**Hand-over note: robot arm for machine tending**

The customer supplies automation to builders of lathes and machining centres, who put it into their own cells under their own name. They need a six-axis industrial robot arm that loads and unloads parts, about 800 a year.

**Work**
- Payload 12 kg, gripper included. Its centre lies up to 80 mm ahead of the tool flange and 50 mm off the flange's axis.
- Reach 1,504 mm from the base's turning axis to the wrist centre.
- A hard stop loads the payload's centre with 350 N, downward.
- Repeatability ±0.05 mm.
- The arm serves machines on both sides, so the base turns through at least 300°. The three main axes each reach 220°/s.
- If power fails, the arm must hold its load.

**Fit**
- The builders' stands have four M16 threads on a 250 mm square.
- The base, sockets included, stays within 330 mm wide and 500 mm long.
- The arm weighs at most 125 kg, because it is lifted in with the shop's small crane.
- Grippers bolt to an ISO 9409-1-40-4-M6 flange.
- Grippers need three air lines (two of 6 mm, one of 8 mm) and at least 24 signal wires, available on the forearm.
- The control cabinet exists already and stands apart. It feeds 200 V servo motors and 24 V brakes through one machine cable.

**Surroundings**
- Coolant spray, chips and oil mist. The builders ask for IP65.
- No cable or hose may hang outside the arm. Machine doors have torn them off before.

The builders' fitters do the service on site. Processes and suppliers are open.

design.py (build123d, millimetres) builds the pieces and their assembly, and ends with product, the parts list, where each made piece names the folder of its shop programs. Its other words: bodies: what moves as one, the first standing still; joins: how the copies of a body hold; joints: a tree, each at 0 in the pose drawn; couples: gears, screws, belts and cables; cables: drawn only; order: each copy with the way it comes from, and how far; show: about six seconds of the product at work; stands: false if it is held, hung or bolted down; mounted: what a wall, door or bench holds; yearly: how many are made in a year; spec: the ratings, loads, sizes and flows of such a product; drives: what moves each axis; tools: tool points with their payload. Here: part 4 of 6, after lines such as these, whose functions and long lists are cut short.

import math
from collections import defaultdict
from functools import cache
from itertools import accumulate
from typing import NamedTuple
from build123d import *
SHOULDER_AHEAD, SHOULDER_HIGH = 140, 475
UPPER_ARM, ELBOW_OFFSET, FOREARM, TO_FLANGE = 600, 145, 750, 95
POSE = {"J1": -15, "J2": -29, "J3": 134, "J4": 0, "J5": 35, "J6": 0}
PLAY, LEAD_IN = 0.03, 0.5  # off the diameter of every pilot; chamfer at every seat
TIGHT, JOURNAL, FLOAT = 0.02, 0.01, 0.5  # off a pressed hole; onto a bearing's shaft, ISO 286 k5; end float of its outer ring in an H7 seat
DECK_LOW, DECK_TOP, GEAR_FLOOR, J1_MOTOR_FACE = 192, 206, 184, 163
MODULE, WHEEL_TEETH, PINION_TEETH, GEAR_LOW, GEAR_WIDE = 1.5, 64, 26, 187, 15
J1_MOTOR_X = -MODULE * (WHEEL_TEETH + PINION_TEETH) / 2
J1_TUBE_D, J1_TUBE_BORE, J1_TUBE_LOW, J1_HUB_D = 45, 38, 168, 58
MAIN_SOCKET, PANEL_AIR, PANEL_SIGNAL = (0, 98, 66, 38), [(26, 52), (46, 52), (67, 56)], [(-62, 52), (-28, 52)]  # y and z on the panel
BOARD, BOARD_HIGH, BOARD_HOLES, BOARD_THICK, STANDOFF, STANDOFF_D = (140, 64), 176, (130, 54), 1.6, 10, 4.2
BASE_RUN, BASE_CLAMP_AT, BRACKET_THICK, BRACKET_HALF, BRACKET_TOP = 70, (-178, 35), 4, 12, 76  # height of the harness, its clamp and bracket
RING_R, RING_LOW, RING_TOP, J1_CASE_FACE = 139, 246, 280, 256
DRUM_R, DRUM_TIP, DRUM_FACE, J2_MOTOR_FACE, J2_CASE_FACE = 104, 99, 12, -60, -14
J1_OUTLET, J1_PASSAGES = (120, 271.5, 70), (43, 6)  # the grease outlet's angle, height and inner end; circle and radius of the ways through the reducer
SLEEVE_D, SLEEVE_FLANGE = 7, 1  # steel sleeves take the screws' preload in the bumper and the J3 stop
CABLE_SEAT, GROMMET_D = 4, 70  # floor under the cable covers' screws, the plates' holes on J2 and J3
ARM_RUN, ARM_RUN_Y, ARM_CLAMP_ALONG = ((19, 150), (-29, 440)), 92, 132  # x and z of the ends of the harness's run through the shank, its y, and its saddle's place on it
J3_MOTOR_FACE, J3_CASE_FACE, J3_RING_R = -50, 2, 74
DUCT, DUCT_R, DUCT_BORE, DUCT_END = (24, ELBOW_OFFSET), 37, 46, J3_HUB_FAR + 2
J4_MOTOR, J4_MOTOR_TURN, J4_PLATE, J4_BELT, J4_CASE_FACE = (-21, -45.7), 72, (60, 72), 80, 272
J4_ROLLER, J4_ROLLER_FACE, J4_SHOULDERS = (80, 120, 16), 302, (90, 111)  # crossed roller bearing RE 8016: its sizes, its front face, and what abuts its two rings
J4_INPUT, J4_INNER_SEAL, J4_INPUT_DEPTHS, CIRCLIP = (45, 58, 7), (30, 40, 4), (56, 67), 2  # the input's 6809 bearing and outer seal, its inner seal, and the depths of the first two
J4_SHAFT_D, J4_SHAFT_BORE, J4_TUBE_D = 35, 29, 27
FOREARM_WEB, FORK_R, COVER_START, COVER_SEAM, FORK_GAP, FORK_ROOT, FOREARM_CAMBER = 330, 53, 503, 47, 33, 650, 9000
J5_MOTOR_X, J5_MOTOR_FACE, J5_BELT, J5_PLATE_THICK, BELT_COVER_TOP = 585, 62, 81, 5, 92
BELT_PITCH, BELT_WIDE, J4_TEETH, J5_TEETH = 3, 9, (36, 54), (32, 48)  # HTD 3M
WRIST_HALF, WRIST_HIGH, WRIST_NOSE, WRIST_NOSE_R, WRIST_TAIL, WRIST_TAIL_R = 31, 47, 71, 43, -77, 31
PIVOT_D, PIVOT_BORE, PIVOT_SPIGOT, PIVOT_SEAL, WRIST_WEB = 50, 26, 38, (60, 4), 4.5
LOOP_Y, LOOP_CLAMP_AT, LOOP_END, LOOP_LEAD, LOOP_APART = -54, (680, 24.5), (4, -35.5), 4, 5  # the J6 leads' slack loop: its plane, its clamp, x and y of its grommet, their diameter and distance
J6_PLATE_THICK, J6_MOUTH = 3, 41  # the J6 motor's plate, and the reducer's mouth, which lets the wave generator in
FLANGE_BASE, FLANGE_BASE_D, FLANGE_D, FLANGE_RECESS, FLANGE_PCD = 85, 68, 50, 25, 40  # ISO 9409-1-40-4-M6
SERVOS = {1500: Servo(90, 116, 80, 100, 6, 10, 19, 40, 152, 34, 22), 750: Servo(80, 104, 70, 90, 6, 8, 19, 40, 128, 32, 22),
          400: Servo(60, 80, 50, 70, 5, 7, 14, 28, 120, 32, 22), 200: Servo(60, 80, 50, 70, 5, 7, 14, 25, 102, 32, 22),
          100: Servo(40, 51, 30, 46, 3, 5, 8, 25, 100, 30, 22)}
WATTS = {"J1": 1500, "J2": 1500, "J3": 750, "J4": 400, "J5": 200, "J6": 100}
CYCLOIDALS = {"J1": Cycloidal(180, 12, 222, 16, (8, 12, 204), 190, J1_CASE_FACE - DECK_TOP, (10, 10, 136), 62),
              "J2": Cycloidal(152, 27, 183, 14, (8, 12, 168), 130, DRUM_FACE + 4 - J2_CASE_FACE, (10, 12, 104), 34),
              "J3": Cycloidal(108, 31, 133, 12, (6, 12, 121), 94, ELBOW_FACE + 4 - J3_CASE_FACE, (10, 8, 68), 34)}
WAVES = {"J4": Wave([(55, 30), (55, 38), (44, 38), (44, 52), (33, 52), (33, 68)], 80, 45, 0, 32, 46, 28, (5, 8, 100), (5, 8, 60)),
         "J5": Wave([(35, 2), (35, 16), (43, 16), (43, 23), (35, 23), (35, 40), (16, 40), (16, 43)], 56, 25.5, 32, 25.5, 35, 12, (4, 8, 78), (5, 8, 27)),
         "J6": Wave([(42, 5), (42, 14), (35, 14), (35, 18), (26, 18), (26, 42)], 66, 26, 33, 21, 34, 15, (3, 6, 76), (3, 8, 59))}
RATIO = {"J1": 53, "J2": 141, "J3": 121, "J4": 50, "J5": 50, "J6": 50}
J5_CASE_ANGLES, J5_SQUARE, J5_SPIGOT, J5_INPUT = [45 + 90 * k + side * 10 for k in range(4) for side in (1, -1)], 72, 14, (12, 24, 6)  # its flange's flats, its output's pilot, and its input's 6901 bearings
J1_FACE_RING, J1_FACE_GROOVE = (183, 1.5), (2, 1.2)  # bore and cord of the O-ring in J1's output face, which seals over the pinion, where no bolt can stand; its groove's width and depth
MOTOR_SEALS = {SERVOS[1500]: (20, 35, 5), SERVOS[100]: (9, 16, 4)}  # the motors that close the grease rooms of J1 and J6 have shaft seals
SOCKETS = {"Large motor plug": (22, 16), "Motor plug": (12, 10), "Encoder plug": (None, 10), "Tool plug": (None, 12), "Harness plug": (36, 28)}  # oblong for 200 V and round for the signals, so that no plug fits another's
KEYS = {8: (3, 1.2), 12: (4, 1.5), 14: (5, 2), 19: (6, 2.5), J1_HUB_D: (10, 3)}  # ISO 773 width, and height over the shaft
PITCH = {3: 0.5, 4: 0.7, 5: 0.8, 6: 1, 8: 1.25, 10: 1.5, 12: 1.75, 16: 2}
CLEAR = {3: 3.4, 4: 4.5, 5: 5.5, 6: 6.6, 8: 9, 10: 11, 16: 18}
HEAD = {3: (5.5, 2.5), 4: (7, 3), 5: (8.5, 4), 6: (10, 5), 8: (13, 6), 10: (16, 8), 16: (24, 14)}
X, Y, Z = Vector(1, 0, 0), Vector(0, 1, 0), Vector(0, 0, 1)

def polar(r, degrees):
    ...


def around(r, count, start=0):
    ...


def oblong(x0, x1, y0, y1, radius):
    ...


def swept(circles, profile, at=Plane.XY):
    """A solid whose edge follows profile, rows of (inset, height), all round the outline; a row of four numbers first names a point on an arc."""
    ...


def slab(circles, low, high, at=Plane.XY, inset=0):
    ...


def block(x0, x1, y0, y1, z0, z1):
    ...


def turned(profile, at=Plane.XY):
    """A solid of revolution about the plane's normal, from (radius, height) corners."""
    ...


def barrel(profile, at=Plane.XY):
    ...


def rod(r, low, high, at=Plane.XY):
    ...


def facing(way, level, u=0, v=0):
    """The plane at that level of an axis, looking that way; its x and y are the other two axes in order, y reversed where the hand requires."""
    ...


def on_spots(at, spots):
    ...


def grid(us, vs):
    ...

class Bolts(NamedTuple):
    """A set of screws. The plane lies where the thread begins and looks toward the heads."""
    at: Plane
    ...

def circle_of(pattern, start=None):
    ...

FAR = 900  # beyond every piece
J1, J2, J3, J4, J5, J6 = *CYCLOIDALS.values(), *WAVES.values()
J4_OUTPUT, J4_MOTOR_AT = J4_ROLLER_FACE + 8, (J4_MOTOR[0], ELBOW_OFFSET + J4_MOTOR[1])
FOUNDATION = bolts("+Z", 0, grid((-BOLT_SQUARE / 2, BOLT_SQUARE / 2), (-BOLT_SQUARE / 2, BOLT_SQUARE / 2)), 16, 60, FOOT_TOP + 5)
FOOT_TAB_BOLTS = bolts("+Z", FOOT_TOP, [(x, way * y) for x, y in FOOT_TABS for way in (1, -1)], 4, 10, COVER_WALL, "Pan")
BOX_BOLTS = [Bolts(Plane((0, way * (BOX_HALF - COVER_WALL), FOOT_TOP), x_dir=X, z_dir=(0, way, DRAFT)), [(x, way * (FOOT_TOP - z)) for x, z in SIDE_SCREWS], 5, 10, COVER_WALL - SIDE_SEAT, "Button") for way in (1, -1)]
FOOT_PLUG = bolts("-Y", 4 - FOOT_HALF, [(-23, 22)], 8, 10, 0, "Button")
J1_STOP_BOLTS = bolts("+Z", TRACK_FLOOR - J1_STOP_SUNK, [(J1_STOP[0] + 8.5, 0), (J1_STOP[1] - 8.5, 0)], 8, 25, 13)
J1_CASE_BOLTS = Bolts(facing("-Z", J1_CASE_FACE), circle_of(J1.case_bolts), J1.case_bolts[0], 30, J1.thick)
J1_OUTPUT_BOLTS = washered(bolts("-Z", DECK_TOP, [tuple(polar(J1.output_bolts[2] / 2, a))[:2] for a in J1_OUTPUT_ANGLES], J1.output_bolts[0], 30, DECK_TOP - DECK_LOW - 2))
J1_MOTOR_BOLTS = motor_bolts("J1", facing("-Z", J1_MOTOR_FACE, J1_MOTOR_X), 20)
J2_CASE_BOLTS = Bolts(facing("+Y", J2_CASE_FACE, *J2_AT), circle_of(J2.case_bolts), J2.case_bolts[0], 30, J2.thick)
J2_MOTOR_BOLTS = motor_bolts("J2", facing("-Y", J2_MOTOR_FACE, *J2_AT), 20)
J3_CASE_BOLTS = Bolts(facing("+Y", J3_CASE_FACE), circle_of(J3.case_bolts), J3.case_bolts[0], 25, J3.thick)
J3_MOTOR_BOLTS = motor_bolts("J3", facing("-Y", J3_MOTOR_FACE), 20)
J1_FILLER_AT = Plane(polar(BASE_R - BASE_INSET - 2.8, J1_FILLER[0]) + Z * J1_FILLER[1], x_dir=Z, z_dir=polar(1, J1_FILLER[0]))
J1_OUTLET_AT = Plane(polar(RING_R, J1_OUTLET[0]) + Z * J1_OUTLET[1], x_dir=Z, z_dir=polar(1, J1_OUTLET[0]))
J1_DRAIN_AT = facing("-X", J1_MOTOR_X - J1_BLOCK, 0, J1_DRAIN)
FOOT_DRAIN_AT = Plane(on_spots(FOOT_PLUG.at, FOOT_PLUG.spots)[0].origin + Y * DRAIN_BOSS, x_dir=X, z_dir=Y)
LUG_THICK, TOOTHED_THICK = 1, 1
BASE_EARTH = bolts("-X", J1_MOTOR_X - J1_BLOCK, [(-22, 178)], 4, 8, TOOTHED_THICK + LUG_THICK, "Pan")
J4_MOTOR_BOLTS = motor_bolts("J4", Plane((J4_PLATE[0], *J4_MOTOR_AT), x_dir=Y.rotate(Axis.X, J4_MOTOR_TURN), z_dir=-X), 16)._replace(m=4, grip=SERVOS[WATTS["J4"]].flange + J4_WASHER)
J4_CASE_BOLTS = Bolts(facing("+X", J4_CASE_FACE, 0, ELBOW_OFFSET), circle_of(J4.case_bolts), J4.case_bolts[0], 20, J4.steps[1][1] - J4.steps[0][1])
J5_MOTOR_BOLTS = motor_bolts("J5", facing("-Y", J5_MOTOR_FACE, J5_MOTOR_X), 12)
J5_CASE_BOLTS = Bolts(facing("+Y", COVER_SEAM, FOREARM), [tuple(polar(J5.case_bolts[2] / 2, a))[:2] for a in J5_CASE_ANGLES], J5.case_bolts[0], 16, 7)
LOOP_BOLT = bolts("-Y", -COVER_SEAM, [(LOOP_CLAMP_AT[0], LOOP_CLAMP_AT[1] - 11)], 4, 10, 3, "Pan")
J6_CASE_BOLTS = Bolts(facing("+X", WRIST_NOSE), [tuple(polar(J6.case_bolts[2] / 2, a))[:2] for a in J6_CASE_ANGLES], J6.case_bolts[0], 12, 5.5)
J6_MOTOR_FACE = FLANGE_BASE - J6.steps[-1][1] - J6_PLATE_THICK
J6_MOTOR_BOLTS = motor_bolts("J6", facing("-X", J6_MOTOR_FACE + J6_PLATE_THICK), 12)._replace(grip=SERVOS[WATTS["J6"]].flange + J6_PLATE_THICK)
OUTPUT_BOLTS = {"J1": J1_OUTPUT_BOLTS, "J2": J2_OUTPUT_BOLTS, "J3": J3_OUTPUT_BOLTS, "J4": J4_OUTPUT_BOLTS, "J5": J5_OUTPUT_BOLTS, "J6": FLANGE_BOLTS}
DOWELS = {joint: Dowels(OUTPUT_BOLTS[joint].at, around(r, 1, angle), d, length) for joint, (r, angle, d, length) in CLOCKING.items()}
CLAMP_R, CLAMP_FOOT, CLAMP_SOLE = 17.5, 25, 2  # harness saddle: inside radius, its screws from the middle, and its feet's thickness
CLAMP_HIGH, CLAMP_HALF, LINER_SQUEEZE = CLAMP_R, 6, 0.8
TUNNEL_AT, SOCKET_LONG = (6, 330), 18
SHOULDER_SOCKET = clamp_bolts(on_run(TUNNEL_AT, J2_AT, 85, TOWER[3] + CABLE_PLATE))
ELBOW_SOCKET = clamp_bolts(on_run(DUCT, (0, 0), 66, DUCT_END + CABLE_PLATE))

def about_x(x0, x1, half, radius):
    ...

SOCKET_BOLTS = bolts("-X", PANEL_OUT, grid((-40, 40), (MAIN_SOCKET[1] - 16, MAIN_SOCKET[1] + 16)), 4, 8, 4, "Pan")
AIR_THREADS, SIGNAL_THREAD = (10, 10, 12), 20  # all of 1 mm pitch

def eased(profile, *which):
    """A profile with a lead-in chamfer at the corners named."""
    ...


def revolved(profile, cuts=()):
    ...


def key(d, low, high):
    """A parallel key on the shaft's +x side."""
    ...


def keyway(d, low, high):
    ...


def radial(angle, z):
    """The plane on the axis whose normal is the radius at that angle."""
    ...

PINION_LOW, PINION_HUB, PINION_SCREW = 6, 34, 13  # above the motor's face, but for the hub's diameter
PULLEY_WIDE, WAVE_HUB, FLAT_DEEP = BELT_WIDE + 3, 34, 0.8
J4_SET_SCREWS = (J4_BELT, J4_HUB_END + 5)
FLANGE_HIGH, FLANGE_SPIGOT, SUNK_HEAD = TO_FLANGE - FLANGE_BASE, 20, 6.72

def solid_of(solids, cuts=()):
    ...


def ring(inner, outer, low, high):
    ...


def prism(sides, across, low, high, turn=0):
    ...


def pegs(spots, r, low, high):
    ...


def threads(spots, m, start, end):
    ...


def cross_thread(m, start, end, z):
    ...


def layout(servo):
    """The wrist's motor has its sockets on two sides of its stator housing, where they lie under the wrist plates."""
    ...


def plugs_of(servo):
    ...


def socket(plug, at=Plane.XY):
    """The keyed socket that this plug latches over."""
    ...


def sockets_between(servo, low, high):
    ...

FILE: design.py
def make_servo_encoder(servo):
    s = layout(servo)
    cap = barrel([(s.flat - 4, -servo.length), (s.flat - 2, 2 - servo.length), (s.flat - 2, s.brake_end)])
    boss = [at * block(-8, 8, -7, 7, -8, 0) for at in s.sockets if at.origin.Z < s.brake_end]
    return solid_of([cap, *boss, *sockets_between(servo, -servo.length, s.brake_end)], [rod(s.drum - 1, 4 - servo.length, s.brake_end)])


PLUG_HIGH, DRAIN_FITTING, SIGNAL_BACK = 11, 14, 10  # a plug's height, a drain fitting's, and the depth of a signal socket's rear face


def make_plug(name):
    long, wide = SOCKETS[name]
    r = wide / 2 + 2
    body = swept(about_x(-long / 2 - 2, long / 2 + 2, r, 1.5), [(0, 0), (0, PLUG_HIGH - 1), (1, PLUG_HIGH)]) if long else barrel([(r, 0), (r, PLUG_HIGH - 1), (r - 1, PLUG_HIGH)])
    return solid_of([body], [socket(name)])


def races(unit):
    """A cycloidal reducer's bearing radii and width, and the levels that bound its discs; z = 0 is its mounting face."""
    wide = round(0.2 * (unit.back + unit.thick))
    return unit.body / 2 - 15, unit.body / 2 - 7, wide, 1 - unit.back + wide, unit.thick - 3 - wide


def carrier_posts(unit):
    return around((races(unit)[0] + unit.bore / 2) / 2 + 1, 6, 30)


def make_cycloidal_case(unit):
    _, race, _, low, high = races(unit)
    r = (unit.body - PLAY) / 2
    profile = [(race, -unit.back), (r, -unit.back), (r, -5.7), (r - 1.6, -5.7), (r - 1.6, -3), (r, -3), (r, 0), (unit.flange / 2, 0), (unit.flange / 2, unit.thick), (race, unit.thick), (race, high), (race - 3, high), (race - 3, low), (race, low)]
    lid = [turned([(26, -unit.back - 1), (race + 3, -unit.back - 1), (race + 3, -unit.back), (race, -unit.back), (race, -unit.back - 0.1), (26, -unit.back - 0.1)])] * (unit is J1)
    windows = pegs(around(58, 6), 22, -unit.back - 1, -unit.back) * (unit is J1)
    return solid_of([turned(eased(profile, 1, 8)), *lid], pegs(circle_of(unit.case_bolts), CLEAR[unit.case_bolts[0]] / 2, 0, unit.thick) + windows)


def grease_ways(unit):
    """Through the carrier and discs of the upright reducer."""
    return pegs(around(J1_PASSAGES[0], 6), J1_PASSAGES[1], -unit.back, unit.reach) * (unit is J1)


def make_o_ring(d):
    """Cord 2 in a groove 1.6 deep."""
    return solid_of([Solid.make_torus(d / 2 - 0.62, 1)])


def make_j1_face_ring():
    """It lies on its groove's floor; z = 0 is the reducer's mounting face."""
    bore, cord = J1_FACE_RING
    return solid_of([Solid.make_torus((bore + cord) / 2, cord / 2, Plane.XY.offset(J1.reach - J1_FACE_GROOVE[1] + cord / 2))])


def tapped_depth(screws):
    return math.ceil(screws.length - screws.grip + 2 * PITCH[screws.m])


def make_cycloidal_output(joint):
    unit, screws = CYCLOIDALS[joint], OUTPUT_BOLTS[joint]
    journal, _, wide, low, high = races(unit)
    bore, r, top = unit.bore / 2, journal - 0.02, (unit.output - PLAY) / 2
    rear = turned([(bore, -unit.back), (r + 3, -unit.back), (r + 3, low - wide - 0.05), (r, low - wide - 0.05), (r, low), (bore, low)])
    front = turned(eased([(bore, high), (r, high), (r, unit.thick + 1), (top, unit.thick + 1), (top, unit.reach), (bore, unit.reach)], 4))
    across, (width, depth) = sum(J1_FACE_RING), J1_FACE_GROOVE
    groove = [ring((across - width) / 2, (across + width) / 2, unit.reach - depth, unit.reach)] * (unit is J1)
    return solid_of([rear, front, *pegs(carrier_posts(unit), 5, low - 1, high + 1)], pegs(screws.spots, screws.m / 2, unit.reach - tapped_depth(screws), unit.reach) + DOWELS[joint].seats(unit.reach) + grease_ways(unit) + groove)


def make_cycloidal_bearing(unit):
    journal, race, wide, _, _ = races(unit)
    return revolved([(journal, 0), (race, 0), (race, wide), (journal, wide)])


def make_cycloidal_seal(unit):
    journal, race, _, _, _ = races(unit)
    return revolved([(journal - 0.6, unit.thick - 3), (race, unit.thick - 3), (race, unit.thick), (journal + 1, unit.thick), (journal - 0.6, unit.thick - 1.5)])


def make_cycloidal_disc(unit):
    _, race, _, low, high = races(unit)
    throw, thick = 1, (high - low) / 2 - 0.5
    return solid_of([rod(race - 3.2 - throw, 0, thick, Plane((throw, 0, 0)))], pegs([(u + throw, v) for u, v in carrier_posts(unit)], 5 + throw + 0.05, 0, thick) + [rod(unit.bore / 2 + throw, 0, thick, Plane((throw, 0, 0)))] + grease_ways(unit))


GEAR_END = 56  # of the J2 and J3 input gears, above the motor's face


def make_input_gear():
    servo = SERVOS[WATTS["J2"]]
    profile = [(servo.shaft / 2, 5), (16, 5), (16, servo.reach + 4), (11, servo.reach + 4), (11, GEAR_END), (CLEAR[6] / 2, GEAR_END), (CLEAR[6] / 2, servo.reach), (servo.shaft / 2, servo.reach)]
    return revolved(eased(profile, 0, 1, 4), [keyway(servo.shaft, 0, servo.reach)])


def make_j1_centre_gear():
    r, journal, shoulder = J1_HUB_D / 2, J1.bore / 2 - 0.03, J1_CASE_FACE - GEAR_LOW - GEAR_WIDE
    tube = turned(eased([(26, -J1.back), (journal, -J1.back), (journal, shoulder), (r, shoulder), (r, shoulder + GEAR_WIDE), (23, shoulder + GEAR_WIDE), (23, -8), (26, -8)], 4))
    return solid_of([tube, key(J1_HUB_D, shoulder, shoulder + GEAR_WIDE - 1) - rod(r - 2, 0, 99)])


J5_FLOOR = 16  # depth of the J5 output's hub, which holds the input's inner bearing
J5_LIP = 1  # a lip in the case and a step in that hub abut the outer rings of the input's bearings, and so hold the input both ways
CAM_WIDE, J6_HUB, J6_SET_SCREW = 8, 8, 7.5  # the wave generators' cams; J6's hub, and its set screw's height over the motor's face


def make_j4_circlip(outer):
    """DIN 472 or DIN 471. With the shoulders ahead of the input's bearing they hold it both ways, against 162 N of thrust at peak torque; drawn as closed rings"""
    bore, across, _ = J4_INPUT
    radii = (across / 2 - 2.5, across / 2 + 1.5) if outer else (bore / 2 - 1.25, bore / 2 + 2)
    return solid_of([ring(*radii, -J4_INPUT_DEPTHS[0] - CIRCLIP, -J4_INPUT_DEPTHS[0])])


def make_wave_case(joint):
    """Circular spline and housing; z = 0 is the output's face."""
    unit = WAVES[joint]
    front, end, rear_bore = unit.steps[0][1], unit.steps[-1][1], {"J4": J4_INPUT[1] / 2, "J5": J5_INPUT[1] / 2, "J6": J6_MOUTH / 2}[joint]
    outside = [(r - PLAY / 2, -depth) for r, depth in unit.steps]
    inside = [(rear_bore, -end), (rear_bore, -unit.cup_end - 1), (unit.cup + 0.1, -unit.cup_end - 1), (unit.cup + 0.1, -unit.race)]
    if joint == "J4":
        race, abutment = -J4_INPUT_DEPTHS[0], rear_bore - 2.5
        shoulder = [(rear_bore, race + J4_INPUT[2]), (abutment, race + J4_INPUT[2]), (abutment, -unit.cup_end - 1)]
        holes = pegs(J4_CASE_BOLTS.spots, CLEAR[J4_CASE_BOLTS.m] / 2, -front - J4_CASE_BOLTS.grip, -front)
        return revolved(eased(outside, 3) + [inside[0], *shoulder, inside[2], (unit.cup + 0.1, -front)], holes + [make_j4_circlip(True)])
    if joint == "J5":
        half = J5_SQUARE / 2
        inside[:1] = [(rear_bore - J5_LIP, -end), (rear_bore - J5_LIP, J5_LIP - end), (rear_bore, J5_LIP - end)]
        cuts = pegs(J5_CASE_BOLTS.spots, CLEAR[J5_CASE_BOLTS.m] / 2, -end, -front) + [rod(60, -end, 0) - block(-half, half, -half, half, -end, 0)]
    else:
        spots, level = [(u, -v) for u, v in J6_CASE_BOLTS.spots], WRIST_NOSE - FLANGE_BASE
        cuts = pegs(spots, CLEAR[J6_CASE_BOLTS.m] / 2, level, -front) + pegs(spots, 3.1, level + J6_CASE_BOLTS.grip, -front) + pegs(J6_MOTOR_BOLTS.spots, 1.5, -end, 6 - end)
    return revolved(eased(outside + inside + [(unit.seat, -unit.race), (unit.seat, -front)], 0, len(outside) - 1), cuts)


def make_wave_bearing(joint):
    unit = WAVES[joint]
    bore, front = unit.core + 0.02, unit.steps[0][1]
    return revolved([(bore, -unit.race), (unit.seat, -unit.race), (unit.seat, -front - 0.4), (bore, -front - 0.4)])

def make_flexspline(joint):
    """The output and its thin cup."""
    unit, screws = WAVES[joint], OUTPUT_BOLTS[joint]
    front, r, floor = unit.steps[0][1], (unit.output - PLAY) / 2, -J5_FLOOR if joint == "J5" else -unit.race
    neck = [(unit.core, 0.1 - unit.race), (unit.cup, 0.1 - unit.race)] if unit.core > unit.cup else []
    wall = [(r, 0), (r, 0.4 - front), (unit.core, 0.4 - front), *neck, (unit.cup, -unit.cup_end), (unit.cup - 1, -unit.cup_end), (unit.cup - 1, floor)]
    holes = pegs(screws.spots, screws.m / 2, -tapped_depth(screws), 0) + DOWELS[joint].seats(0, joint != "J5")
    if joint == "J4":
        bore, (sleeve, _, wide), race = J4_TUBE_D / 2 + 0.03, J4_INNER_SEAL, J4_ROLLER_FACE - J4_ROLLER[2] - J4_OUTPUT
        hub, tip = [(r - LEAD_IN, 0), (r, -LEAD_IN), (r, race), (unit.core, race), (unit.core, floor), (unit.cup, floor)], CAM_WIDE - unit.cup_end - wide - FLOAT
        return revolved(hub + wall[-3:] + [(sleeve / 2, floor), (sleeve / 2, tip), (bore, tip), (bore, 0)], holes)
    if joint == "J5":
        spigot, (_, across, wide) = (J5_SPIGOT - PLAY) / 2, J5_INPUT
        step, abutment = floor + wide, across / 2 - J5_LIP
        pocket = [(across / 2, floor), (across / 2, step), (abutment, step), (abutment, step + FLOAT), (0, step + FLOAT)]
        return revolved(wall + pocket + eased([(0, 4), (spigot, 4), (spigot, 0)], 1), holes)
    return revolved(eased(wall + [(0, floor), (0, -3), (FLANGE_SPIGOT / 2, -3), (FLANGE_SPIGOT / 2, 0)], 0, len(wall) + 3), holes)


J5_PULLEY_Z = WRIST_HALF - J5_BELT


def make_wave_generator(joint):
    unit = WAVES[joint]
    low = -unit.cup_end
    with BuildPart() as cam:
        with BuildSketch(Plane.XY.offset(low)):
            Ellipse(unit.cup - 1.05, unit.cup - 1.6)
        extrude(amount=CAM_WIDE)
    if joint == "J4":
        r, front, (_, across, wide) = J4_INPUT[0] / 2, low + CAM_WIDE, J4_INNER_SEAL
        hub = [rod(r, low - WAVE_HUB, low), rod(r + 2, J4_INPUT[2] - J4_INPUT_DEPTHS[0], low)]
        bores = [rod(J4_SHAFT_D / 2, low - WAVE_HUB, 0), rod(across / 2, front - wide, front), rod(2, 0, 30, radial(0, J4_SET_SCREWS[1] - J4_OUTPUT))]
        return solid_of([cam.part, *hub], bores + [make_j4_circlip(False)])
    if joint == "J5":
        end, seat_end, (d, _, wide) = J5_PULLEY_Z - PULLEY_WIDE / 2, J5_PULLEY_Z + PULLEY_WIDE / 2, J5_INPUT
        shoulders = rod(d / 2 + 1.5, J5_LIP + wide - unit.steps[-1][1] + PLAY, -J5_FLOOR - PLAY)  # between its two bearings
        return solid_of([cam.part, shoulders, barrel([(d / 2 - LEAD_IN, end), (d / 2, end + LEAD_IN), (d / 2, wide - J5_FLOOR - FLOAT)]), key(d, end + 1, seat_end)])
    shaft = SERVOS[WATTS["J6"]].shaft
    tapped_hole = rod(1.5, 0, 8, radial(180, J6_MOTOR_FACE + J6_SET_SCREW - FLANGE_BASE))
    return solid_of([cam.part, rod(7, low - J6_HUB, low)], [rod((shaft + JOURNAL) / 2, low - J6_HUB, 0), keyway(shaft, low - J6_HUB, 0), tapped_hole])


def make_j5_input_bearing():
    """Sealed on both sides; the outer one shuts the unit's grease in."""
    bore, across, wide = J5_INPUT
    return revolved([(bore / 2 + 0.02, 0), (across / 2, 0), (across / 2, wide), (bore / 2 + 0.02, wide)])


def belt_radius(teeth):
    """To the tips of an HTD 3M pulley."""
    return teeth * BELT_PITCH / (2 * math.pi) - 0.38


def make_pulley(teeth, bore, screw, flanged=False):
    """The motors' pulleys guide the belts; the driven ones have no flanges, so that a belt slides on from the side. The one on the hollow shaft has a hub that seats the bearing."""
    r, half, keyed = belt_radius(teeth), PULLEY_WIDE / 2, bore in KEYS
    if flanged:
        rim, reach = [(r + 2.5, -half), (r + 2.5, 1 - half), (r, 1 - half), (r, half - 1), (r + 2.5, half - 1), (r + 2.5, half)], half - 1
    else:
        rim, reach = [(r - LEAD_IN, -half), (r, LEAD_IN - half), (r, half - LEAD_IN), (r - LEAD_IN, half)], half
    hub = [] if keyed else [ring(bore / 2, bore / 2 + 2, J4_PLATE[1] - J4_BELT, -half)]
    grooves = pegs(around(r - 0.3, teeth, 180 / teeth), 0.9, -reach, reach)
    return solid_of([turned([(bore / 2, -half), *rim, (bore / 2, half)]), *hub], grooves + [rod(screw / 2, 0, 40, radial(180 * keyed, 0))] + ([keyway(bore, -half, half)] if keyed else []))


def make_belt(teeth, apart):
    """From the driven pulley at the origin to the motor's on +x."""
    pulleys = [(0, 0, belt_radius(teeth[1])), (apart, 0, belt_radius(teeth[0]))]
    return solid_of([slab(pulleys, -BELT_WIDE / 2, BELT_WIDE / 2, inset=-1.3)], [slab(pulleys, -BELT_WIDE, BELT_WIDE)])


def make_inner_ring(bore, outside, wide):
    r, mid = bore / 2, (bore + outside) / 4
    return revolved([(r, 0), (mid - 1, 0), (mid - 1, 2), (mid + 1.2, 2), (mid + 1.2, wide - 2), (mid - 1, wide - 2), (mid - 1, wide), (r, wide)])


def make_outer_ring(bore, outside, wide):
    r, mid = outside / 2, (bore + outside) / 4
    return revolved([(mid + 0.4, 0), (r, 0), (r, wide), (mid + 0.4, wide), (mid + 0.4, wide - 1.97), (mid + 1.23, wide - 1.97), (mid + 1.23, 1.97), (mid + 0.4, 1.97)])


def make_oil_seal(shaft, outside, wide):
    """Lip and rubber jacket as they are before fitting."""
    lip, r = shaft / 2 - 0.3, outside / 2 + 0.12
    return revolved([(lip + 1.5, 0), (r, 0), (r, wide), (r - 1.2, wide), (r - 1.2, 1.2), (lip + 2.2, 1.2), (lip + 1.8, wide - 1), (lip + 0.8, wide - 1), (lip, wide - 2)])


def make_air_fitting(m):
    """A push-in bulkhead union; z = 0 is the wall's outside."""
    hose = m - 4
    return solid_of([prism(6, m + 2, 0, 3), barrel([(m / 2 - 1, -13), (m / 2 - 1, -7), (m / 2, -7), (m / 2, 6), (m / 2 - 1, 7)])], [rod(hose / 2, -13, -9), rod(hose / 2 - 1, -13, 7), rod(hose / 2, -3, 7)])


def make_drain_fitting():
    """A compression union for the 6 mm drain pipe; z = 0 is the wall's face."""
    return solid_of([prism(6, 11, 0, 4), rod(4, -7, 6), prism(6, 11, 6, DRAIN_FITTING)], [rod(2.25, -7, DRAIN_FITTING), rod(3, 5, DRAIN_FITTING)])


def make_air_plug(m):
    r = (m - 4) / 2
    return revolved([(0, -3), (r, -3), (r, 7), (r + 1.5, 7), (r + 1.5, 9), (r - 0.5, 9), (r - 0.5, 19), (r + 0.7, 19), (r + 0.7, 22), (0, 22)])


def make_signal_socket():
    """Its lead is plugged on behind, after it has been screwed in."""
    body = barrel([(8, -SIGNAL_BACK), (8, -7), (SIGNAL_THREAD / 2, -7), (SIGNAL_THREAD / 2, 2.5), (11, 2.5), (11, 8)])
    return solid_of([prism(6, 25, 0, 2.5), body, socket("Tool plug", facing("-Z", -SIGNAL_BACK))], [rod(7, 3, 8) - block(5.5, 8, -1, 1, 0, 9)])


def make_socket_cap():
    """Its tab has an eye for a tether."""
    cap = revolved([(10.7, 3), (13.5, 3), (13.5, 10.5), (12, 12), (0, 12), (0, 8), (10.7, 8)], pegs(around(14.2, 18), 1.3, 3, 12))
    return solid_of([cap, slab([(-15.5, 0, 2.5), (0, 0, 12)], 8.5, 10.5)], pegs([(-15.5, 0)], 0.8, 8, 11))


def make_main_socket():
    _, _, wide, high = MAIN_SOCKET
    body = lambda grow, low, top: slab(oblong(-wide / 2, wide / 2, -high / 2, high / 2, 4), low, top, inset=-grow)
    return solid_of([slab(oblong(-47, 47, -24, 24, 5), 0, SOCKET_BOLTS.grip), body(-0.3, -9, 0), body(1, 0, 24)], [body(-2, 10, 24) - block(-3, 3, high / 2 - 5, high, 0, 30), *pegs(grid((-40, 40), (-16, 16)), CLEAR[4] / 2, 0, 9)])


HARNESS_PLUG_AT = Plane((SOCKET_LONG / 2, 0, CLAMP_HIGH), x_dir=Y, z_dir=X)


def make_harness_socket():
    """A frame on two feet, into which each lead's own module clips once it has been threaded; the modules aren't drawn"""
    long, wide = SOCKETS["Harness plug"]
    frame = block(-SOCKET_LONG / 2, SOCKET_LONG / 2, -long / 2 - 2, long / 2 + 2, 0, CLAMP_HIGH + wide / 2 + 2)
    feet = block(-CLAMP_HALF, CLAMP_HALF, -CLAMP_FOOT - 5, CLAMP_FOOT + 5, 0, CLAMP_SOLE)
    return solid_of([frame, feet, socket("Harness plug", HARNESS_PLUG_AT)], pegs(SHOULDER_SOCKET.spots, CLEAR[4] / 2, 0, CLAMP_SOLE))


def make_harness_clamp():
    """An open saddle: its screws draw it down on the liner."""
    at = Plane((0, 0, CLAMP_HIGH), x_dir=Y, z_dir=X)
    arch = lambda r: [rod(r, -CLAMP_HALF, CLAMP_HALF, at) & block(-FAR, FAR, -FAR, FAR, CLAMP_HIGH, FAR), block(-CLAMP_HALF, CLAMP_HALF, -r, r, 0, CLAMP_HIGH)]
    feet = block(-CLAMP_HALF, CLAMP_HALF, -CLAMP_FOOT - 5, CLAMP_FOOT + 5, 0, CLAMP_SOLE)
    return solid_of([feet, *arch(CLAMP_R + 1.2)], [*arch(CLAMP_R), *pegs([(0, -CLAMP_FOOT), (0, CLAMP_FOOT)], CLEAR[4] / 2, 0, CLAMP_SOLE)])


def make_harness_liner(link):
    """Sponge rubber wrapped round the bundle, as it lies pressed against the leads that pass this link's saddle."""
    leads = [rod(lead.d / 2, -CLAMP_HALF, CLAMP_HALF, Plane(polar(lead.r, lead.angle))) for lead in BUNDLE.values() if lead.last >= CLAMPED[link]]
    return solid_of([ring(INNER, CLAMP_R + LINER_SQUEEZE, -CLAMP_HALF, CLAMP_HALF)], leads)


def make_lead_clamp():
    """It grips the two J6 leads where their loop begins."""
    high, ear = -LOOP_Y - COVER_SEAM, LOOP_BOLT.spots[0][1] - LOOP_CLAMP_AT[1]
    leads = [rod(LOOP_LEAD / 2, -5, 5, Plane((0, side * LOOP_APART / 2, high), z_dir=X)) for side in (1, -1)]
    return solid_of([block(-5, 5, ear - 5, 0, 0, LOOP_BOLT.grip), block(-5, 5, -6, 6, 0, high + 3.2)], leads + pegs([(0, ear)], CLEAR[4] / 2, 0, LOOP_BOLT.grip))


def make_lead_grommet():
    """3% over the pivot's bore; it grips the two J6 leads, and turns them with the wrist."""
    r = round(PIVOT_BORE * 0.515, 1)
    return solid_of([barrel([(r - 1, 0), (r, 1), (r, 6)])], pegs([(LOOP_END[0], side * LOOP_APART / 2) for side in (1, -1)], LOOP_LEAD / 2, 0, 6))


def make_dowel(d, length):
    return revolved([(0, 0), (0.4 * d, 0), (d / 2, 0.1 * d), (d / 2, length - 0.1 * d), (0.4 * d, length), (0, length)])


def make_standoff():
    """Blind, so that nothing leaks through it."""
    r = STANDOFF_D / 2 + 0.01
    return revolved([(0, 0), (r, 0), (r, STANDOFF), (1.5, STANDOFF), (1.5, 3), (0, 3)])


def make_washer(bore, outside, thick):
    return revolved([(bore / 2, 0), (outside / 2, 0), (outside / 2, thick), (bore / 2, thick)])


def make_lock_nut(m):
    return solid_of([prism(6, m + 3 + (m > 12), 0, 3)], [rod(m / 2, 0, 3)])


def make_sleeve(screws):
    r, under, top = SLEEVE_D / 2, screws.grip - SLEEVE_FLANGE, screws.grip
    return revolved([(2.65, 0), (r, 0), (r, under), (r + 1.3, under), (r + 1.3, top), (2.65, top)])


def make_grommet(hole, bore, deep):
    """3% over its hole; z = 0 is the underside of its flange."""
    r = round(hole * 0.515, 1)
    return revolved([(bore / 2, -deep), (r - 1, -deep), (r, 1 - deep), (r, 0), (r + 2.5, 0), (r + 2.5, 1.5), (bore / 2 + 1.5, 1.5), (bore / 2, 0)])


def make_earth_lug():
    return solid_of([ring(2.15, 4, 0, LUG_THICK), block(-16, -3, -2, 2, 0, LUG_THICK), block(-16, -8, -2, 2, 0, 4)])


def make_toothed_washer():
    """Its teeth bite through the paint; they are drawn flat"""
    return solid_of([ring(2.15, 4, 0, TOOTHED_THICK)], pegs(around(4, 8), 0.8, 0, TOOTHED_THICK))


STANDARD = {"Cap": "ISO4762", "Pan": "ISO7045", "Button": "ISO7380", "Countersunk": "ISO10642", "Set": "ISO4026"}


@cache
def make_screw(kind, m, length):
    """The origin lies under the head, or at the top of a countersunk or set screw."""
    r, tip = m / 2, [(0, -length), (0.38 * m, -length), (m / 2, 0.12 * m - length)]
    if kind == "Cap":
        head, across = HEAD[m]
        return revolved(tip + [(r, 0), (head / 2, 0), (head / 2, 0.9 * m), (head / 2 - 0.1 * m, m), (0, m)], [prism(6, across, 0.45 * m, m)])
    if kind == "Pan":
        head, high = {3: (2.8, 2.4), 4: (4, 3.1)}[m]
        cross = [block(-a, a, -b, b, 0.4 * high, high) for a, b in ((0.5 * m, 0.11 * m), (0.11 * m, 0.5 * m))]
        return revolved(tip + [(r, 0), (head, 0), (head, 0.45 * high), (0.86 * head, 0.78 * high), (0.6 * head, high), (0, high)], cross)
    if kind == "Button":
        head, high = {3: 2.85, 4: 3.8, 5: 4.75, 8: 7}[m], 0.55 * m
        return revolved(tip + [(r, 0), (head, 0), (head, 0.15 * high), (0.8 * head, 0.65 * high), (0.42 * head, high), (0, high)], [prism(6, 0.62 * m, 0.3 * high, high)])
    if kind == "Countersunk":
        return revolved(tip + [(r, r - SUNK_HEAD / 2), (SUNK_HEAD / 2, 0), (0, 0)], [prism(6, 2, -1.2, 0)])
    return revolved(tip + [(r, 0), (0, 0)], [prism(6, r, -0.45 * m, 0)])


# ================================================================ the links' frames
def frames(pose):
    base = Pos(0, 0, FOUNDATION.length - FOUNDATION.grip)  # the foundation isn't drawn, and z = 0 lies at the tips of its bolts
    shoulder = base * Rot(0, 0, pose["J1"])
    arm = shoulder * Pos(SHOULDER_AHEAD, 0, SHOULDER_HIGH) * Rot(0, pose["J2"], 0)
    elbow = arm * Pos(0, 0, UPPER_ARM) * Rot(0, pose["J3"] - 90, 0)
    forearm = elbow * Pos(0, 0, ELBOW_OFFSET) * Rot(pose["J4"], 0, 0)
    wrist = forearm * Pos(FOREARM, 0, 0) * Rot(0, pose["J5"], 0)
    return {"base": base, "shoulder": shoulder, "upper arm": arm, "elbow": elbow, "forearm": forearm, "wrist": wrist, "flange": wrist * Rot(pose["J6"], 0, 0)}


FRAME = frames(POSE)
BASE, SHOULDER, ARM, ELBOW, FORE, WRIST, FLANGE = FRAME


def point(link, spot):
    return (FRAME[link] * Pos(*spot)).position


def heading(link, way):
    return point(link, way) - FRAME[link].position


def listed(vector):
    return [round(v, 5) for v in vector]


# ================================================================ the harness's trunk
BEND, TRUNK_BEND = 3.1, 37  # a lead's bend in diameters; the bundle's bend radius
SHOULDER_RUN, ELBOW_RUN = SHOULDER_SOCKET.at.origin.Y + CLAMP_HIGH, ELBOW_SOCKET.at.origin.Y + CLAMP_HIGH
# The bundle is clamped in every link, so that each free length takes one joint's twist: up to 360 degrees a metre from its middle position
# In the base it lies in a loop round the motor, which pays out when the panel is drawn 120 back
# A braided sleeve, which isn't drawn, guards it where it passes fixed edges
TRUNK = [*[(BASE, (BASE_CLAMP_AT[0] + shift, BASE_CLAMP_AT[1], BASE_RUN)) for shift in (-22, 24)], *[(BASE, (*spot, BASE_RUN)) for spot in ((-98, 64), (80, 78), (80, 0), (0, 0))],
         (SHOULDER, (0, 0, TUNNEL_AT[1])), (SHOULDER, (TUNNEL_AT[0], SHOULDER_RUN, TUNNEL_AT[1])), (SHOULDER, (SHOULDER_AHEAD, SHOULDER_RUN, SHOULDER_HIGH)),
         *[(ARM, (x, ARM_RUN_Y, z)) for x, z in ((0, 0), *ARM_RUN)], (ARM, (0, 100, UPPER_ARM)),
         (ELBOW, (0, ELBOW_RUN, 0)), (ELBOW, (DUCT[0], ELBOW_RUN, DUCT[1])), (ELBOW, (DUCT[0], 0, DUCT[1])), (FORE, (FOREARM, 0, 0))]
AT_J1, AT_J2, AT_DUCT, AT_J4 = 5, 8, 14, 15  # the trunk's corners after which leads branch off
CLAMPED = {BASE: 0, SHOULDER: 7, ARM: 10, ELBOW: 13, FORE: 15}  # the corner after which each link's saddles stand
PARTED = {SHOULDER: SHOULDER_SOCKET.at, ELBOW: ELBOW_SOCKET.at}  # the connectors between the base's, the upper arm's and the wrist's harness
TRUNK_WAYS = [(point(*b) - point(*a)).normalized() for a, b in zip(TRUNK, TRUNK[1:])]
TRUNK_SIDES = list(accumulate(zip(TRUNK_WAYS, TRUNK_WAYS[1:]), lambda side, ways: side.rotate(Axis((0, 0, 0), ways[0].cross(ways[1])), ways[0].get_angle(ways[1])),
                              initial=Z))  # where the bundle's angles begin, on each leg


class Lead(NamedTuple):
    d: int
    r: float
    angle: int
    last: int


INNER, OUTER = 7.1, 12.4
BUNDLE = {"J2 power": Lead(7, OUTER + 0.6, 225, AT_J1), "J2 encoder": Lead(4, OUTER, 135, AT_J1), "arm earth": Lead(3, OUTER, 10, AT_J2),
          "J3 power": Lead(6, OUTER, 315, AT_DUCT), "J3 encoder": Lead(4, OUTER, 345, AT_DUCT), "J4 power": Lead(5, OUTER, 45, AT_DUCT), "J4 encoder": Lead(4, OUTER, 75, AT_DUCT),
          "J5 power": Lead(5, INNER, 88, AT_J4), "J5 encoder": Lead(4, INNER, 47, AT_J4), "J6 power": Lead(LOOP_LEAD, INNER, 132, AT_J4), "J6 encoder": Lead(LOOP_LEAD, INNER, 315, AT_J4),
          "tool 1": Lead(5, INNER, 225, AT_J4), "tool 2": Lead(5, INNER, 272, AT_J4), "air 1": Lead(6, INNER, 178, AT_J4), "air 2": Lead(6, INNER, 0, AT_J4), "air 3": Lead(8, 0, 0, AT_J4)}


# ================================================================ pieces
WHITE, WHITE_PLASTIC, STEEL, DARK = "#eceef0 paint", "#eceef0 plastic", "steel", "blackened steel"
MADE = [("aluminium A356", WHITE, ["Base", "Shoulder", "Upper arm", "Elbow", "Forearm", "Wrist housing"]),
        ("PC-ABS", WHITE_PLASTIC, ["Base cover", "Shoulder motor cover", "Shoulder cap", "Shoulder cable cover", "Elbow motor cover", "Elbow rear cover", "Elbow cable cover", "Forearm cover", "Belt cover"]),
        ("steel DC01", WHITE, ["Hatch", "Fork plate", "Wrist plate"]), ("mild steel S235", "zinc steel", ["Harness bracket"]), ("rubber NBR", "black rubber", ["J2 lip seal", "J3 lip seal"]),
        ("steel DC01", "zinc steel", ["Bottom plate"]), ("aluminium 6061-T6", "aluminium", ["J4 motor plate", "J5 motor plate", "J4 cable tube"]),
        ("rubber NBR", "black rubber", ["Panel gasket", "Hatch gasket", "Elbow gasket", "Forearm gasket", "Belt gasket", "J2 bumper"]), ("rubber NBR", "#dfe1e4 plastic", ["J1 buffer"]),
        ("mild steel S235", WHITE, ["J1 stop", "Connector panel", "Shoulder cable plate", "Elbow cable plate"]),
        ("steel C45", DARK, ["J1 cable tube", "J4 drive shaft", "Wrist pivot"]), ("steel C45", "nickel", ["Tool flange"]),
        ("case-hardening steel 16MnCr5", STEEL, ["J1 wheel", "J1 pinion"]), ("acetal (POM)", "#e6e0c8 plastic", ["J3 stop", "J4 tube bush"]), ("FR4", "green plastic", ["Relay board"]),
        ("mild steel S235", WHITE, ["Arm hatch", "Forearm hatch"]), ("rubber NBR", "black rubber", ["Arm hatch gasket", "Forearm hatch gasket"]),
        ("mild steel S235", "zinc steel", ["J4 bearing ring", "Saddle plate"]), ("aluminium 6061-T6", "aluminium", ["J6 motor plate"])]
PIECES = {name: {"folder": name.lower().replace(" ", "_"), "material": material, "finish": finish} for material, finish, names in MADE for name in names}
PLACES, BODIES, JOINS = defaultdict(list), defaultdict(list), []


DENSITY = {"steel": 7.8, "electrical steel": 7.5, "copper": 5, "brass": 8.4, "aluminium": 2.7, "PBT": 1.5, "PA6": 1.1, "rubber": 1.2, "rubber NBR": 1.2, "foam": 0.4}  # copper: as a coil in its iron


def bought(name, what, material, finish, taps=None):
    PIECES[name] = {"bought": what, "material": material, "finish": finish} | ({"threads": taps} if taps else {})
    return name


def fit(link, name, *places, body=None):
    """Places copies in a link's frame, and gives their names."""
    copies = []
    for at in places or [Location()]:
        PLACES[name].append(FRAME[link] * (at.location if isinstance(at, Plane) else at))
        copies.append(f"{name}-{len(PLACES[name])}")
    BODIES[body or link] += copies
    return copies


def join(how, first, *others):
    JOINS.extend([first, other, how] for other in others)


def put(copies, link, way, travel):
    return {"put": copies, "from": listed(heading(link, way)), "travel": travel}


def led(copies, link, *moves):
    """Put in by several straight moves, given from its place outward."""
    return {"put": copies, "path": [listed(heading(link, move)) for move in moves]}


def aside(name, steps, link, *moves):
    """A group that is built on the bench, and then put in."""
    return [{"group": name, "steps": steps}, led(["@" + name], link, *moves)]


def screw(kind, m, length):
    name = f"{kind} screw M{m}x{length}"
    PIECES[name] = {"bought": f"{STANDARD[kind]} M{m}x{length}", "finish": "nickel" if kind != "Cap" or m == 5 else DARK}
    return name


def screwed(link, *sets, body=None):
    steps = []
    for s in sets:
        if s.washer:
            PIECES[f"Washer M{s.m}"] = {"bought": f"ISO7089 M{s.m}", "finish": DARK}
            steps.append(put(fit(link, f"Washer M{s.m}", *on_spots(s.at.offset(s.grip - s.washer), s.spots), body=body), link, s.at.z_dir, s.length))
        steps.append(put(fit(link, screw(s.kind, s.m, s.length), *s.places(), body=body), link, s.at.z_dir, s.length + 2))
    return steps


def dowelled(link, pins, holder):
    name = f"Dowel {pins.d}x{pins.length}"
    PIECES[name] = {"bought": f"ISO2338 {pins.d}x{pins.length}", "finish": STEEL}
    copies = fit(link, name, *on_spots(pins.at.offset(-pins.length / 2), pins.spots))
    join("press", holder, *copies)
    return put(copies, link, pins.at.z_dir, pins.length)


def earthed(link, screws, way):
    """Ring terminals on toothed washers; their leads leave that way."""
    places = [Plane(at.origin, x_dir=-way, z_dir=at.z_dir) for at in on_spots(screws.at, screws.spots)]
    washers = fit(link, bought("Toothed washer", "toothed lock washer DIN 6797 A 4.3", "steel", "zinc steel"), *places)
    lugs = fit(link, bought("Earth lug", "ring terminal M4 for 2.5 mm2", "brass", "nickel"), *[at.offset(TOOTHED_THICK) for at in places])
    return [put(washers, link, screws.at.z_dir, 10), put(lugs, link, screws.at.z_dir, 10), *screwed(link, screws)]


def set_screw(link, at, angle, z, r, m, length, body):
    """Its tip bears on a shaft at radius r."""
    place = at.location * radial(angle, z).offset(r + length).location
    return put(fit(link, screw("Set", m, length), place, body=body), link, Plane(place).z_dir, length + 8)


def grease_plug(link, at, sunk=1):
    return put(fit(link, screw("Set", 8, 8), at.offset(-sunk)), link, at.z_dir, 20)


def covered(link, name, sets, travel, gasket=None):
    """A cover or plate, over its gasket, with its screws. Where it has no cut gasket, a bead of liquid gasket that isn't drawn closes the seam"""
    way = sets[0].at.z_dir
    under = [put(fit(link, gasket), link, way, travel)] if gasket else []
    return [*under, put(fit(link, name), link, way, travel), *screwed(link, *sets)]


# Each motor's flange and each reducer's datum, with z toward the output
MOTOR_AT = {"J1": (BASE, Plane((J1_MOTOR_X, 0, J1_MOTOR_FACE), x_dir=-X, z_dir=Z)), "J2": (SHOULDER, Plane(J2_MOTOR_BOLTS.at.origin, x_dir=-X, z_dir=Y)),
            "J3": (ELBOW, Plane(J3_MOTOR_BOLTS.at.origin, x_dir=Z, z_dir=Y)), "J4": (ELBOW, Plane(J4_MOTOR_BOLTS.at.origin, x_dir=J4_MOTOR_BOLTS.at.x_dir, z_dir=X)),
            "J5": (FORE, Plane(J5_MOTOR_BOLTS.at.origin, x_dir=-X, z_dir=Y)), "J6": (WRIST, Plane((J6_MOTOR_FACE, 0, 0), x_dir=Z, z_dir=X))}
REDUCER_AT = {"J1": (SHOULDER, J1_CASE_BOLTS.at), "J2": (SHOULDER, J2_CASE_BOLTS.at), "J3": (ELBOW, J3_CASE_BOLTS.at),
              "J4": (ELBOW, facing("+X", J4_OUTPUT, 0, ELBOW_OFFSET)), "J5": (FORE, facing("-Y", WRIST_HALF, FOREARM)), "J6": (WRIST, facing("+X", FLANGE_BASE))}
OUTPUT_AT = {"J1": (BASE, J1_CASE_BOLTS.at), "J2": (ARM, facing("+Y", J2_CASE_FACE)), "J3": (ARM, Plane((0, J3_CASE_FACE, UPPER_ARM), x_dir=X, z_dir=Y)),
             "J4": (FORE, facing("+X", J4_OUTPUT)), "J5": (WRIST, facing("-Y", WRIST_HALF)), "J6": (FLANGE, facing("+X", FLANGE_BASE))}
MOTOR, REDUCER, PULLEYS = {}, {}, {}


def motor(joint):
    watts, (link, at) = WATTS[joint], MOTOR_AT[joint]
    servo, s = SERVOS[watts], layout(SERVOS[watts])
    part = lambda name, material, finish, taps=None: bought(f"{watts} W {name}", f"AC servo motor {watts} W 200 V with 24 V brake{', shaft seal' * (servo in MOTOR_SEALS)} and battery-less absolute encoder", material, finish, taps)
    end_tap = threads([(0, 0)], 6, servo.reach, servo.reach - 17) if servo.shaft == 19 else None
    housing = fit(link, part("motor housing", "aluminium", "black paint"), at)
    rotor = fit(link, part("motor rotor", "steel", STEEL, end_tap), at, body=f"{joint} rotor")
    stator = fit(link, part("motor stator", "electrical steel", "copper"), at)
    others = fit(link, part("motor bearing", "steel", STEEL), at.offset(s.nose - s.wide), at.offset(s.stator_end + 1))
    others += fit(link, part("motor oil seal", "rubber NBR", "black rubber"), at.offset(s.nose)) if servo in MOTOR_SEALS else []
    others += fit(link, part("motor brake", "copper", DARK), at) + fit(link, part("motor encoder", "PBT", "black plastic"), at)
    MOTOR[joint] = stator + rotor
    return housing + stator + rotor + others


def plug_at(joint, k):
    return Plane(MOTOR_AT[joint][1].location * layout(SERVOS[WATTS[joint]]).sockets[k].location)


def plugged(joint, *path):
    """The power plug and the encoder plug; a path leads out of a tight place."""
    link, steps = MOTOR_AT[joint][0], []
    what = {"Large motor plug": "keyed latching power plug, 4 poles, 30 A", "Motor plug": "keyed latching power plug, 4 poles, 10 A", "Encoder plug": "round keyed latching plug for encoder and brake, 6 poles"}
    for k, (plug, part) in enumerate(zip(plugs_of(SERVOS[WATTS[joint]]), ("housing", "housing") if joint == "J6" else ("brake", "encoder"))):
        copy, way = fit(link, bought(plug, what[plug], "PBT", "black plastic"), plug_at(joint, k)), plug_at(joint, k).z_dir
        join("snap", *copy, f"{WATTS[joint]} W motor {part}-{1 + (joint == 'J2')}")
        steps.append(led(copy, link, way * 5, *path) if path else put(copy, link, way, 40))
    return steps


def clocked(joint):
    return dowelled(OUTPUT_AT[joint][0], DOWELS[joint], f"{joint} {'flexspline' if joint in WAVES else 'reducer output'}-1")


def cycloidal(joint):
    """Its output face and its motor's flange are bedded in liquid gasket, which isn't drawn"""
    unit, (link, at), screws = CYCLOIDALS[joint], REDUCER_AT[joint], OUTPUT_BOLTS[joint]
    _, _, wide, low, high = races(unit)
    what = f"{'hollow ' * (joint == 'J1')}cycloidal reducer, flange {unit.flange}, {RATIO[joint]}:1"
    part = lambda name, material="steel", finish=STEEL, taps=None: bought(f"{joint} reducer {name}", what, material, finish, taps)
    out_link, out_at = OUTPUT_AT[joint]
    case = fit(link, part("case", finish=DARK), at)
    output = fit(out_link, part("output", taps=threads(screws.spots, screws.m, unit.reach, unit.reach - tapped_depth(screws))), out_at)
    drive = fit(BASE, part("centre gear"), at, body="J1 input") if joint == "J1" else fit(link, part("input gear"), MOTOR_AT[joint][1], body=f"{joint} rotor")
    others = fit(link, part("bearing"), at.offset(low - wide), at.offset(high)) + fit(link, part("seal", "rubber NBR", "black rubber"), at)
    others += fit(link, part("O-ring", "rubber NBR", "black rubber"), at.offset(-4.35))
    others += fit(out_link, part("face O-ring", "rubber NBR", "black rubber"), out_at) if joint == "J1" else []
    others += fit(out_link, part("disc"), out_at.offset(low), out_at.offset((low + high) / 2 + 0.5).location * Rot(0, 0, 180))
    REDUCER[joint] = drive + (case if joint == "J1" else output)
    return case + output + drive + others

def strain_wave(joint):
    """Gives its input last."""
    unit, (link, at), (out_link, out_at) = WAVES[joint], REDUCER_AT[joint], OUTPUT_AT[joint]
    what = {"J4": "sealed strain wave reducer with hollow input shaft, size 25", "J5": "sealed strain wave reducer with input shaft, size 20", "J6": "strain wave reducer, size 17"}[joint] + f", {RATIO[joint]}:1"
    part = lambda name, taps=None: bought(f"{joint} {name}", what, "steel", "nickel" if joint == "J6" else STEEL, taps)
    seal = lambda name: bought(f"{joint} {name}", what, "rubber NBR", "black rubber")
    end, screws, spins = unit.steps[-1][1], OUTPUT_BOLTS[joint], f"{joint} {'rotor' if joint == 'J6' else 'input'}"
    set_taps = {"J4": cross_thread(4, J4_INPUT[0] / 2, J4_SHAFT_D / 2, J4_SET_SCREWS[1] - J4_OUTPUT), "J6": cross_thread(3, -7, -SERVOS[WATTS["J6"]].shaft / 2, J6_MOTOR_FACE + J6_SET_SCREW - FLANGE_BASE)}
    case = fit(link, part("circular spline", joint == "J6" and threads(J6_MOTOR_BOLTS.spots, 3, -end, 6 - end)), at)
    output = fit(out_link, part("flexspline", threads(screws.spots, screws.m, 0, -tapped_depth(screws))), out_at)
    drive = fit(link, part("wave generator", set_taps.get(joint)), at.location * Rot(0, 0, 90 * (joint == "J6")), body=spins)
    if joint == "J4":
        race, lip = (at.offset(-depth) for depth in J4_INPUT_DEPTHS)
        case += fit(link, part("input bearing outer ring"), race) + fit(link, part("outer circlip"), at) + fit(link, seal("outer seal"), lip)
        case += fit(link, part("input bearing inner ring"), race, body=spins) + fit(link, part("inner circlip"), at, body=spins)
        case += fit(link, seal("inner seal"), at.offset(CAM_WIDE - unit.cup_end - J4_INNER_SEAL[2]), body=spins)
    else:
        case += fit(link, part("crossed roller bearing"), at)
    if joint == "J5":
        case += fit(link, part("input bearing"), at.offset(J5_LIP - end)) + fit(out_link, part("input bearing"), out_at.offset(-J5_FLOOR))
    REDUCER[joint] = drive + output
    return case + output + drive


def pulley(joint, link, at, teeth, bore, body, way):
    """A pulley on its shaft, and its set screw."""
    m, keyed = 4 if bore > 14 else 3, bore in KEYS
    side = -1 if keyed else 1
    tap = cross_thread(m, side * belt_radius(teeth), side * bore / 2, 0)
    copy = fit(link, bought(f"Pulley {teeth} teeth", f"HTD 3M pulley {'with' if 'rotor' in body else 'without'} flanges, {teeth} teeth, 9 wide, bore {bore}", "aluminium", "aluminium", tap), at, body=body)
    PULLEYS.setdefault(joint, {})[body] = copy[0]
    return [put(copy, link, way, 30), set_screw(link, at, 180 * keyed, 0, bore / 2 - FLAT_DEEP * (not keyed), m, 2 * m - 3, body)]


def belt(joint, link, at, teeth, apart):
    """Its wide end is hung over the motor's pulley on the bench; as the motor's plate goes in, it slides onto the driven pulley from the side."""
    step = BELT_PITCH * (teeth[1] - teeth[0]) / math.pi
    length = round((2 * apart + step**2 / (4 * apart)) / BELT_PITCH + sum(teeth) / 2) * BELT_PITCH
    return led(fit(link, bought(f"{joint} belt", f"HTD timing belt {length}-3M-9", "rubber", "black rubber"), at), link, at.x_dir * apart, at.z_dir * 20)


def oil_seal(link, sizes, at, housing, way):
    copy = fit(link, bought("Oil seal {}x{}".format(*sizes), "oil seal {}x{}x{}".format(*sizes), "rubber NBR", "black rubber"), at)
    join("press", housing, *copy)
    return put(copy, link, way, 60)


def bearing(link, number, at, shaft, body, way):
    """A floating bearing: it is pressed on its shaft, and its outer ring slides in its seat."""
    outer = fit(link, bought(f"Bearing {number} outer ring", f"ball bearing {number}-2RS", "steel", STEEL), at)
    inner = fit(link, bought(f"Bearing {number} inner ring", f"ball bearing {number}-2RS", "steel", STEEL), at, body=body)
    join("press", shaft, *inner)
    return put(outer + inner, link, way, 30)


def ports(link, way, level, air, signal):
    """Air fittings with their blanking plugs, and signal sockets with their caps and rear plugs."""
    at = lambda spot: facing(way, level, *spot)
    male = lambda d: [{"male": True, "d": d, "pitch": 1, "from": [0, 0, 0], "to": [0, 0, -7]}]
    bodies, caps, plugs, out = [], [], [], facing(way, level).z_dir
    for spot, m in zip(air, AIR_THREADS):
        bodies += fit(link, bought(f"Air fitting {m - 4}", f"push-in bulkhead fitting M{m}x1 for {m - 4} mm hose", "brass", "nickel", male(m)), at(spot))
        caps += fit(link, bought(f"Air plug {m - 4}", f"push-in blanking plug {m - 4} mm", "PBT", "white plastic"), at(spot))
    for spot in signal:
        bodies += fit(link, bought("Signal socket", "15-pin panel feed-through socket M20x1", "PBT", "black plastic", male(SIGNAL_THREAD)), at(spot))
        caps += fit(link, bought("Socket cap", "dust cap for 15-pin socket", "rubber", "black plastic"), at(spot))
        plugs += fit(link, bought("Tool plug", "round keyed latching plug, 15 poles", "PBT", "black plastic"), at(spot).location * facing("-Z", -SIGNAL_BACK).location)
        join("snap", plugs[-1], bodies[-1])
    for body, cap in zip(bodies, caps):
        join("press", body, cap)  # in an air fitting a collet grips the plug
    return [put(bodies, link, out, 25), put(caps, link, out, 25), put(plugs, link, -out, 125)]


def clamped(link, screws):
    """The saddle squeezes a liner onto the bundle."""
    way, leg, at = screws.at.z_dir, CLAMPED[link], screws.at.offset(screws.grip - CLAMP_SOLE)
    across = Plane(point(link, at.offset(CLAMP_HIGH).origin), x_dir=TRUNK_SIDES[leg], z_dir=TRUNK_WAYS[leg])
    liner = fit(link, bought(f"{link.capitalize()} harness liner", "EPDM sponge tape, 12 wide", "foam", "black rubber"), FRAME[link].inverse() * across.location)
    saddle = fit(link, bought("Harness clamp", f"two-hole saddle {2 * CLAMP_R:.0f} mm", "steel", "zinc steel"), at)
    join("clamp", *saddle, *liner)
    return [put(liner, link, way, 100), put(saddle, link, way, 100), *screwed(link, screws)]


def connected(link, screws):
    """The harness's socket on a cable plate, and the plug of the upper arm's harness."""
    what = "of a keyed modular connector: 16 power and 54 signal poles, earth and 3 air ways"
    frame = fit(link, bought("Harness socket", f"socket {what}", "PBT", "grey plastic"), screws.at)
    plug = fit(link, bought("Harness plug", f"latching plug {what}", "PBT", "black plastic"), screws.at.location * HARNESS_PLUG_AT.location)
    join("snap", *plug, *frame)
    return [put(frame, link, Y, 40), *screwed(link, screws), led(plug, link, screws.at.x_dir * 5, Y * 40)]


def sleeved(link, name, sleeve, screws, travel):
    """A soft piece, screwed down through steel sleeves."""
    way, what = screws.at.z_dir, f"flanged compression limiter for M{screws.m}, {SLEEVE_D} x {screws.grip}"
    return [put(fit(link, name), link, way, travel), put(fit(link, bought(sleeve, what, "steel", "nickel"), *on_spots(screws.at, screws.spots)), link, way, 25), *screwed(link, screws)]


def grommet(link, hole, bore, at, wall, travel):
    copy = fit(link, bought(f"Grommet {hole}", f"split rubber grommet for a {hole} hole, bore {bore}", "rubber NBR", "black rubber"), at)
    join("press", wall, *copy)
    return put(copy, link, at.z_dir, travel)


def cable_box(link, joint, axis, plate_screws, socket_screws, clamps, cover_screws):
    """The plate with its lip seal and grommet goes over the harness's two loose ends; then come the connector, the saddles and the cover."""
    name = f"{link.capitalize()} cable"
    plate_steps = [{"put": fit(link, f"{name} plate")}, put(fit(link, f"{joint} lip seal"), link, -Y, 10), grommet(link, GROMMET_D, GROMMET_D - 6, facing("+Y", socket_screws.at.origin.Y, *axis), f"{name} plate-1", 10)]
    join("glue", f"{name} plate-1", f"{joint} lip seal-1")
    steps = [*aside(f"{name} plate", plate_steps, link, Y * 30), *screwed(link, plate_screws), *connected(link, socket_screws)]
    return [*steps, *[step for clamp in clamps for step in clamped(link, clamp)], *covered(link, f"{name} cover", [cover_screws], 60)]


# ================================================================ order of assembly
def build_base():
    steps = [{"put": fit(BASE, "Base")}, oil_seal(BASE, (J1_TUBE_D, 58, 7), Plane.XY.offset(GEAR_FLOOR - 7), "Base-1", Z)]
    fitting = bought("Drain fitting", "straight compression fitting M8 for 6 mm pipe", "brass", "brass", [{"male": True, "d": 8, "pitch": PITCH[8], "from": [0, 0, 0], "to": [0, 0, -7]}])
    steps += [grease_plug(BASE, J1_FILLER_AT), *[put(fit(BASE, fitting, at), BASE, at.z_dir, 20) for at in (J1_DRAIN_AT, FOOT_DRAIN_AT)]]
    steps += earthed(BASE, BASE_EARTH, -Y) + screwed(BASE, FOOT_PLUG) + covered(BASE, "Base cover", [FOOT_TAB_BOLTS, *BOX_BOLTS], 240) + covered(BASE, "J1 stop", [J1_STOP_BOLTS], 40)
    join("press", "J1 stop-1", "J1 buffer-1")
    return steps + [put(fit(BASE, "J1 buffer"), BASE, Z, 30)]


def build_j1():
    wheel_at, (_, motor_at) = Plane.XY.offset(GEAR_LOW), MOTOR_AT["J1"]
    reducer = [{"put": cycloidal("J1")}, put(fit(BASE, "J1 wheel", wheel_at, body="J1 input"), BASE, -Z, 30), clocked("J1")]
    turret = [{"put": fit(SHOULDER, "Shoulder")}, grease_plug(SHOULDER, J1_OUTLET_AT), put(fit(SHOULDER, "J1 cable tube"), SHOULDER, -Z, 60), *aside("J1 reducer", reducer, SHOULDER, Z * -120), *screwed(SHOULDER, J1_CASE_BOLTS)]
    drive = [{"put": motor("J1")}, put(fit(BASE, "J1 pinion", motor_at, body="J1 rotor"), BASE, Z, 45), set_screw(BASE, motor_at, 90, PINION_SCREW, SERVOS[WATTS["J1"]].shaft / 2, 5, 6, "J1 rotor")]
    join("press", "J1 cable tube-1", "Shoulder-1")
    join("press", "J1 wheel-1", REDUCER["J1"][0])
    return [*aside("turret", turret, BASE, Z * 100), *screwed(BASE, J1_OUTPUT_BOLTS), *aside("J1 drive", drive, BASE, Z * -220), *screwed(BASE, J1_MOTOR_BOLTS)]


def coaxial_drive(joint, housing, case_bolts, motor_screws, grease_plugs):
    """The dowel is pressed in on the bench, with the anvil under the reducer's carrier."""
    (link, at), unit = MOTOR_AT[joint], CYCLOIDALS[joint]
    reducer = [{"put": cycloidal(joint)}, clocked(joint)]
    end_screw = Bolts(at.offset(SERVOS[WATTS[joint]].reach), [(0, 0)], 6, 30, GEAR_END - SERVOS[WATTS[joint]].reach)
    return [oil_seal(link, (32, 47, 7), case_bolts.at.offset(-unit.back - 9), housing, Y), *aside(f"{joint} reducer", reducer, link, Y * 90), *screwed(link, case_bolts),
            put(motor(joint), link, -Y, 120), *screwed(link, motor_screws, grease_plugs), *screwed(link, end_screw, body=f"{joint} rotor")]
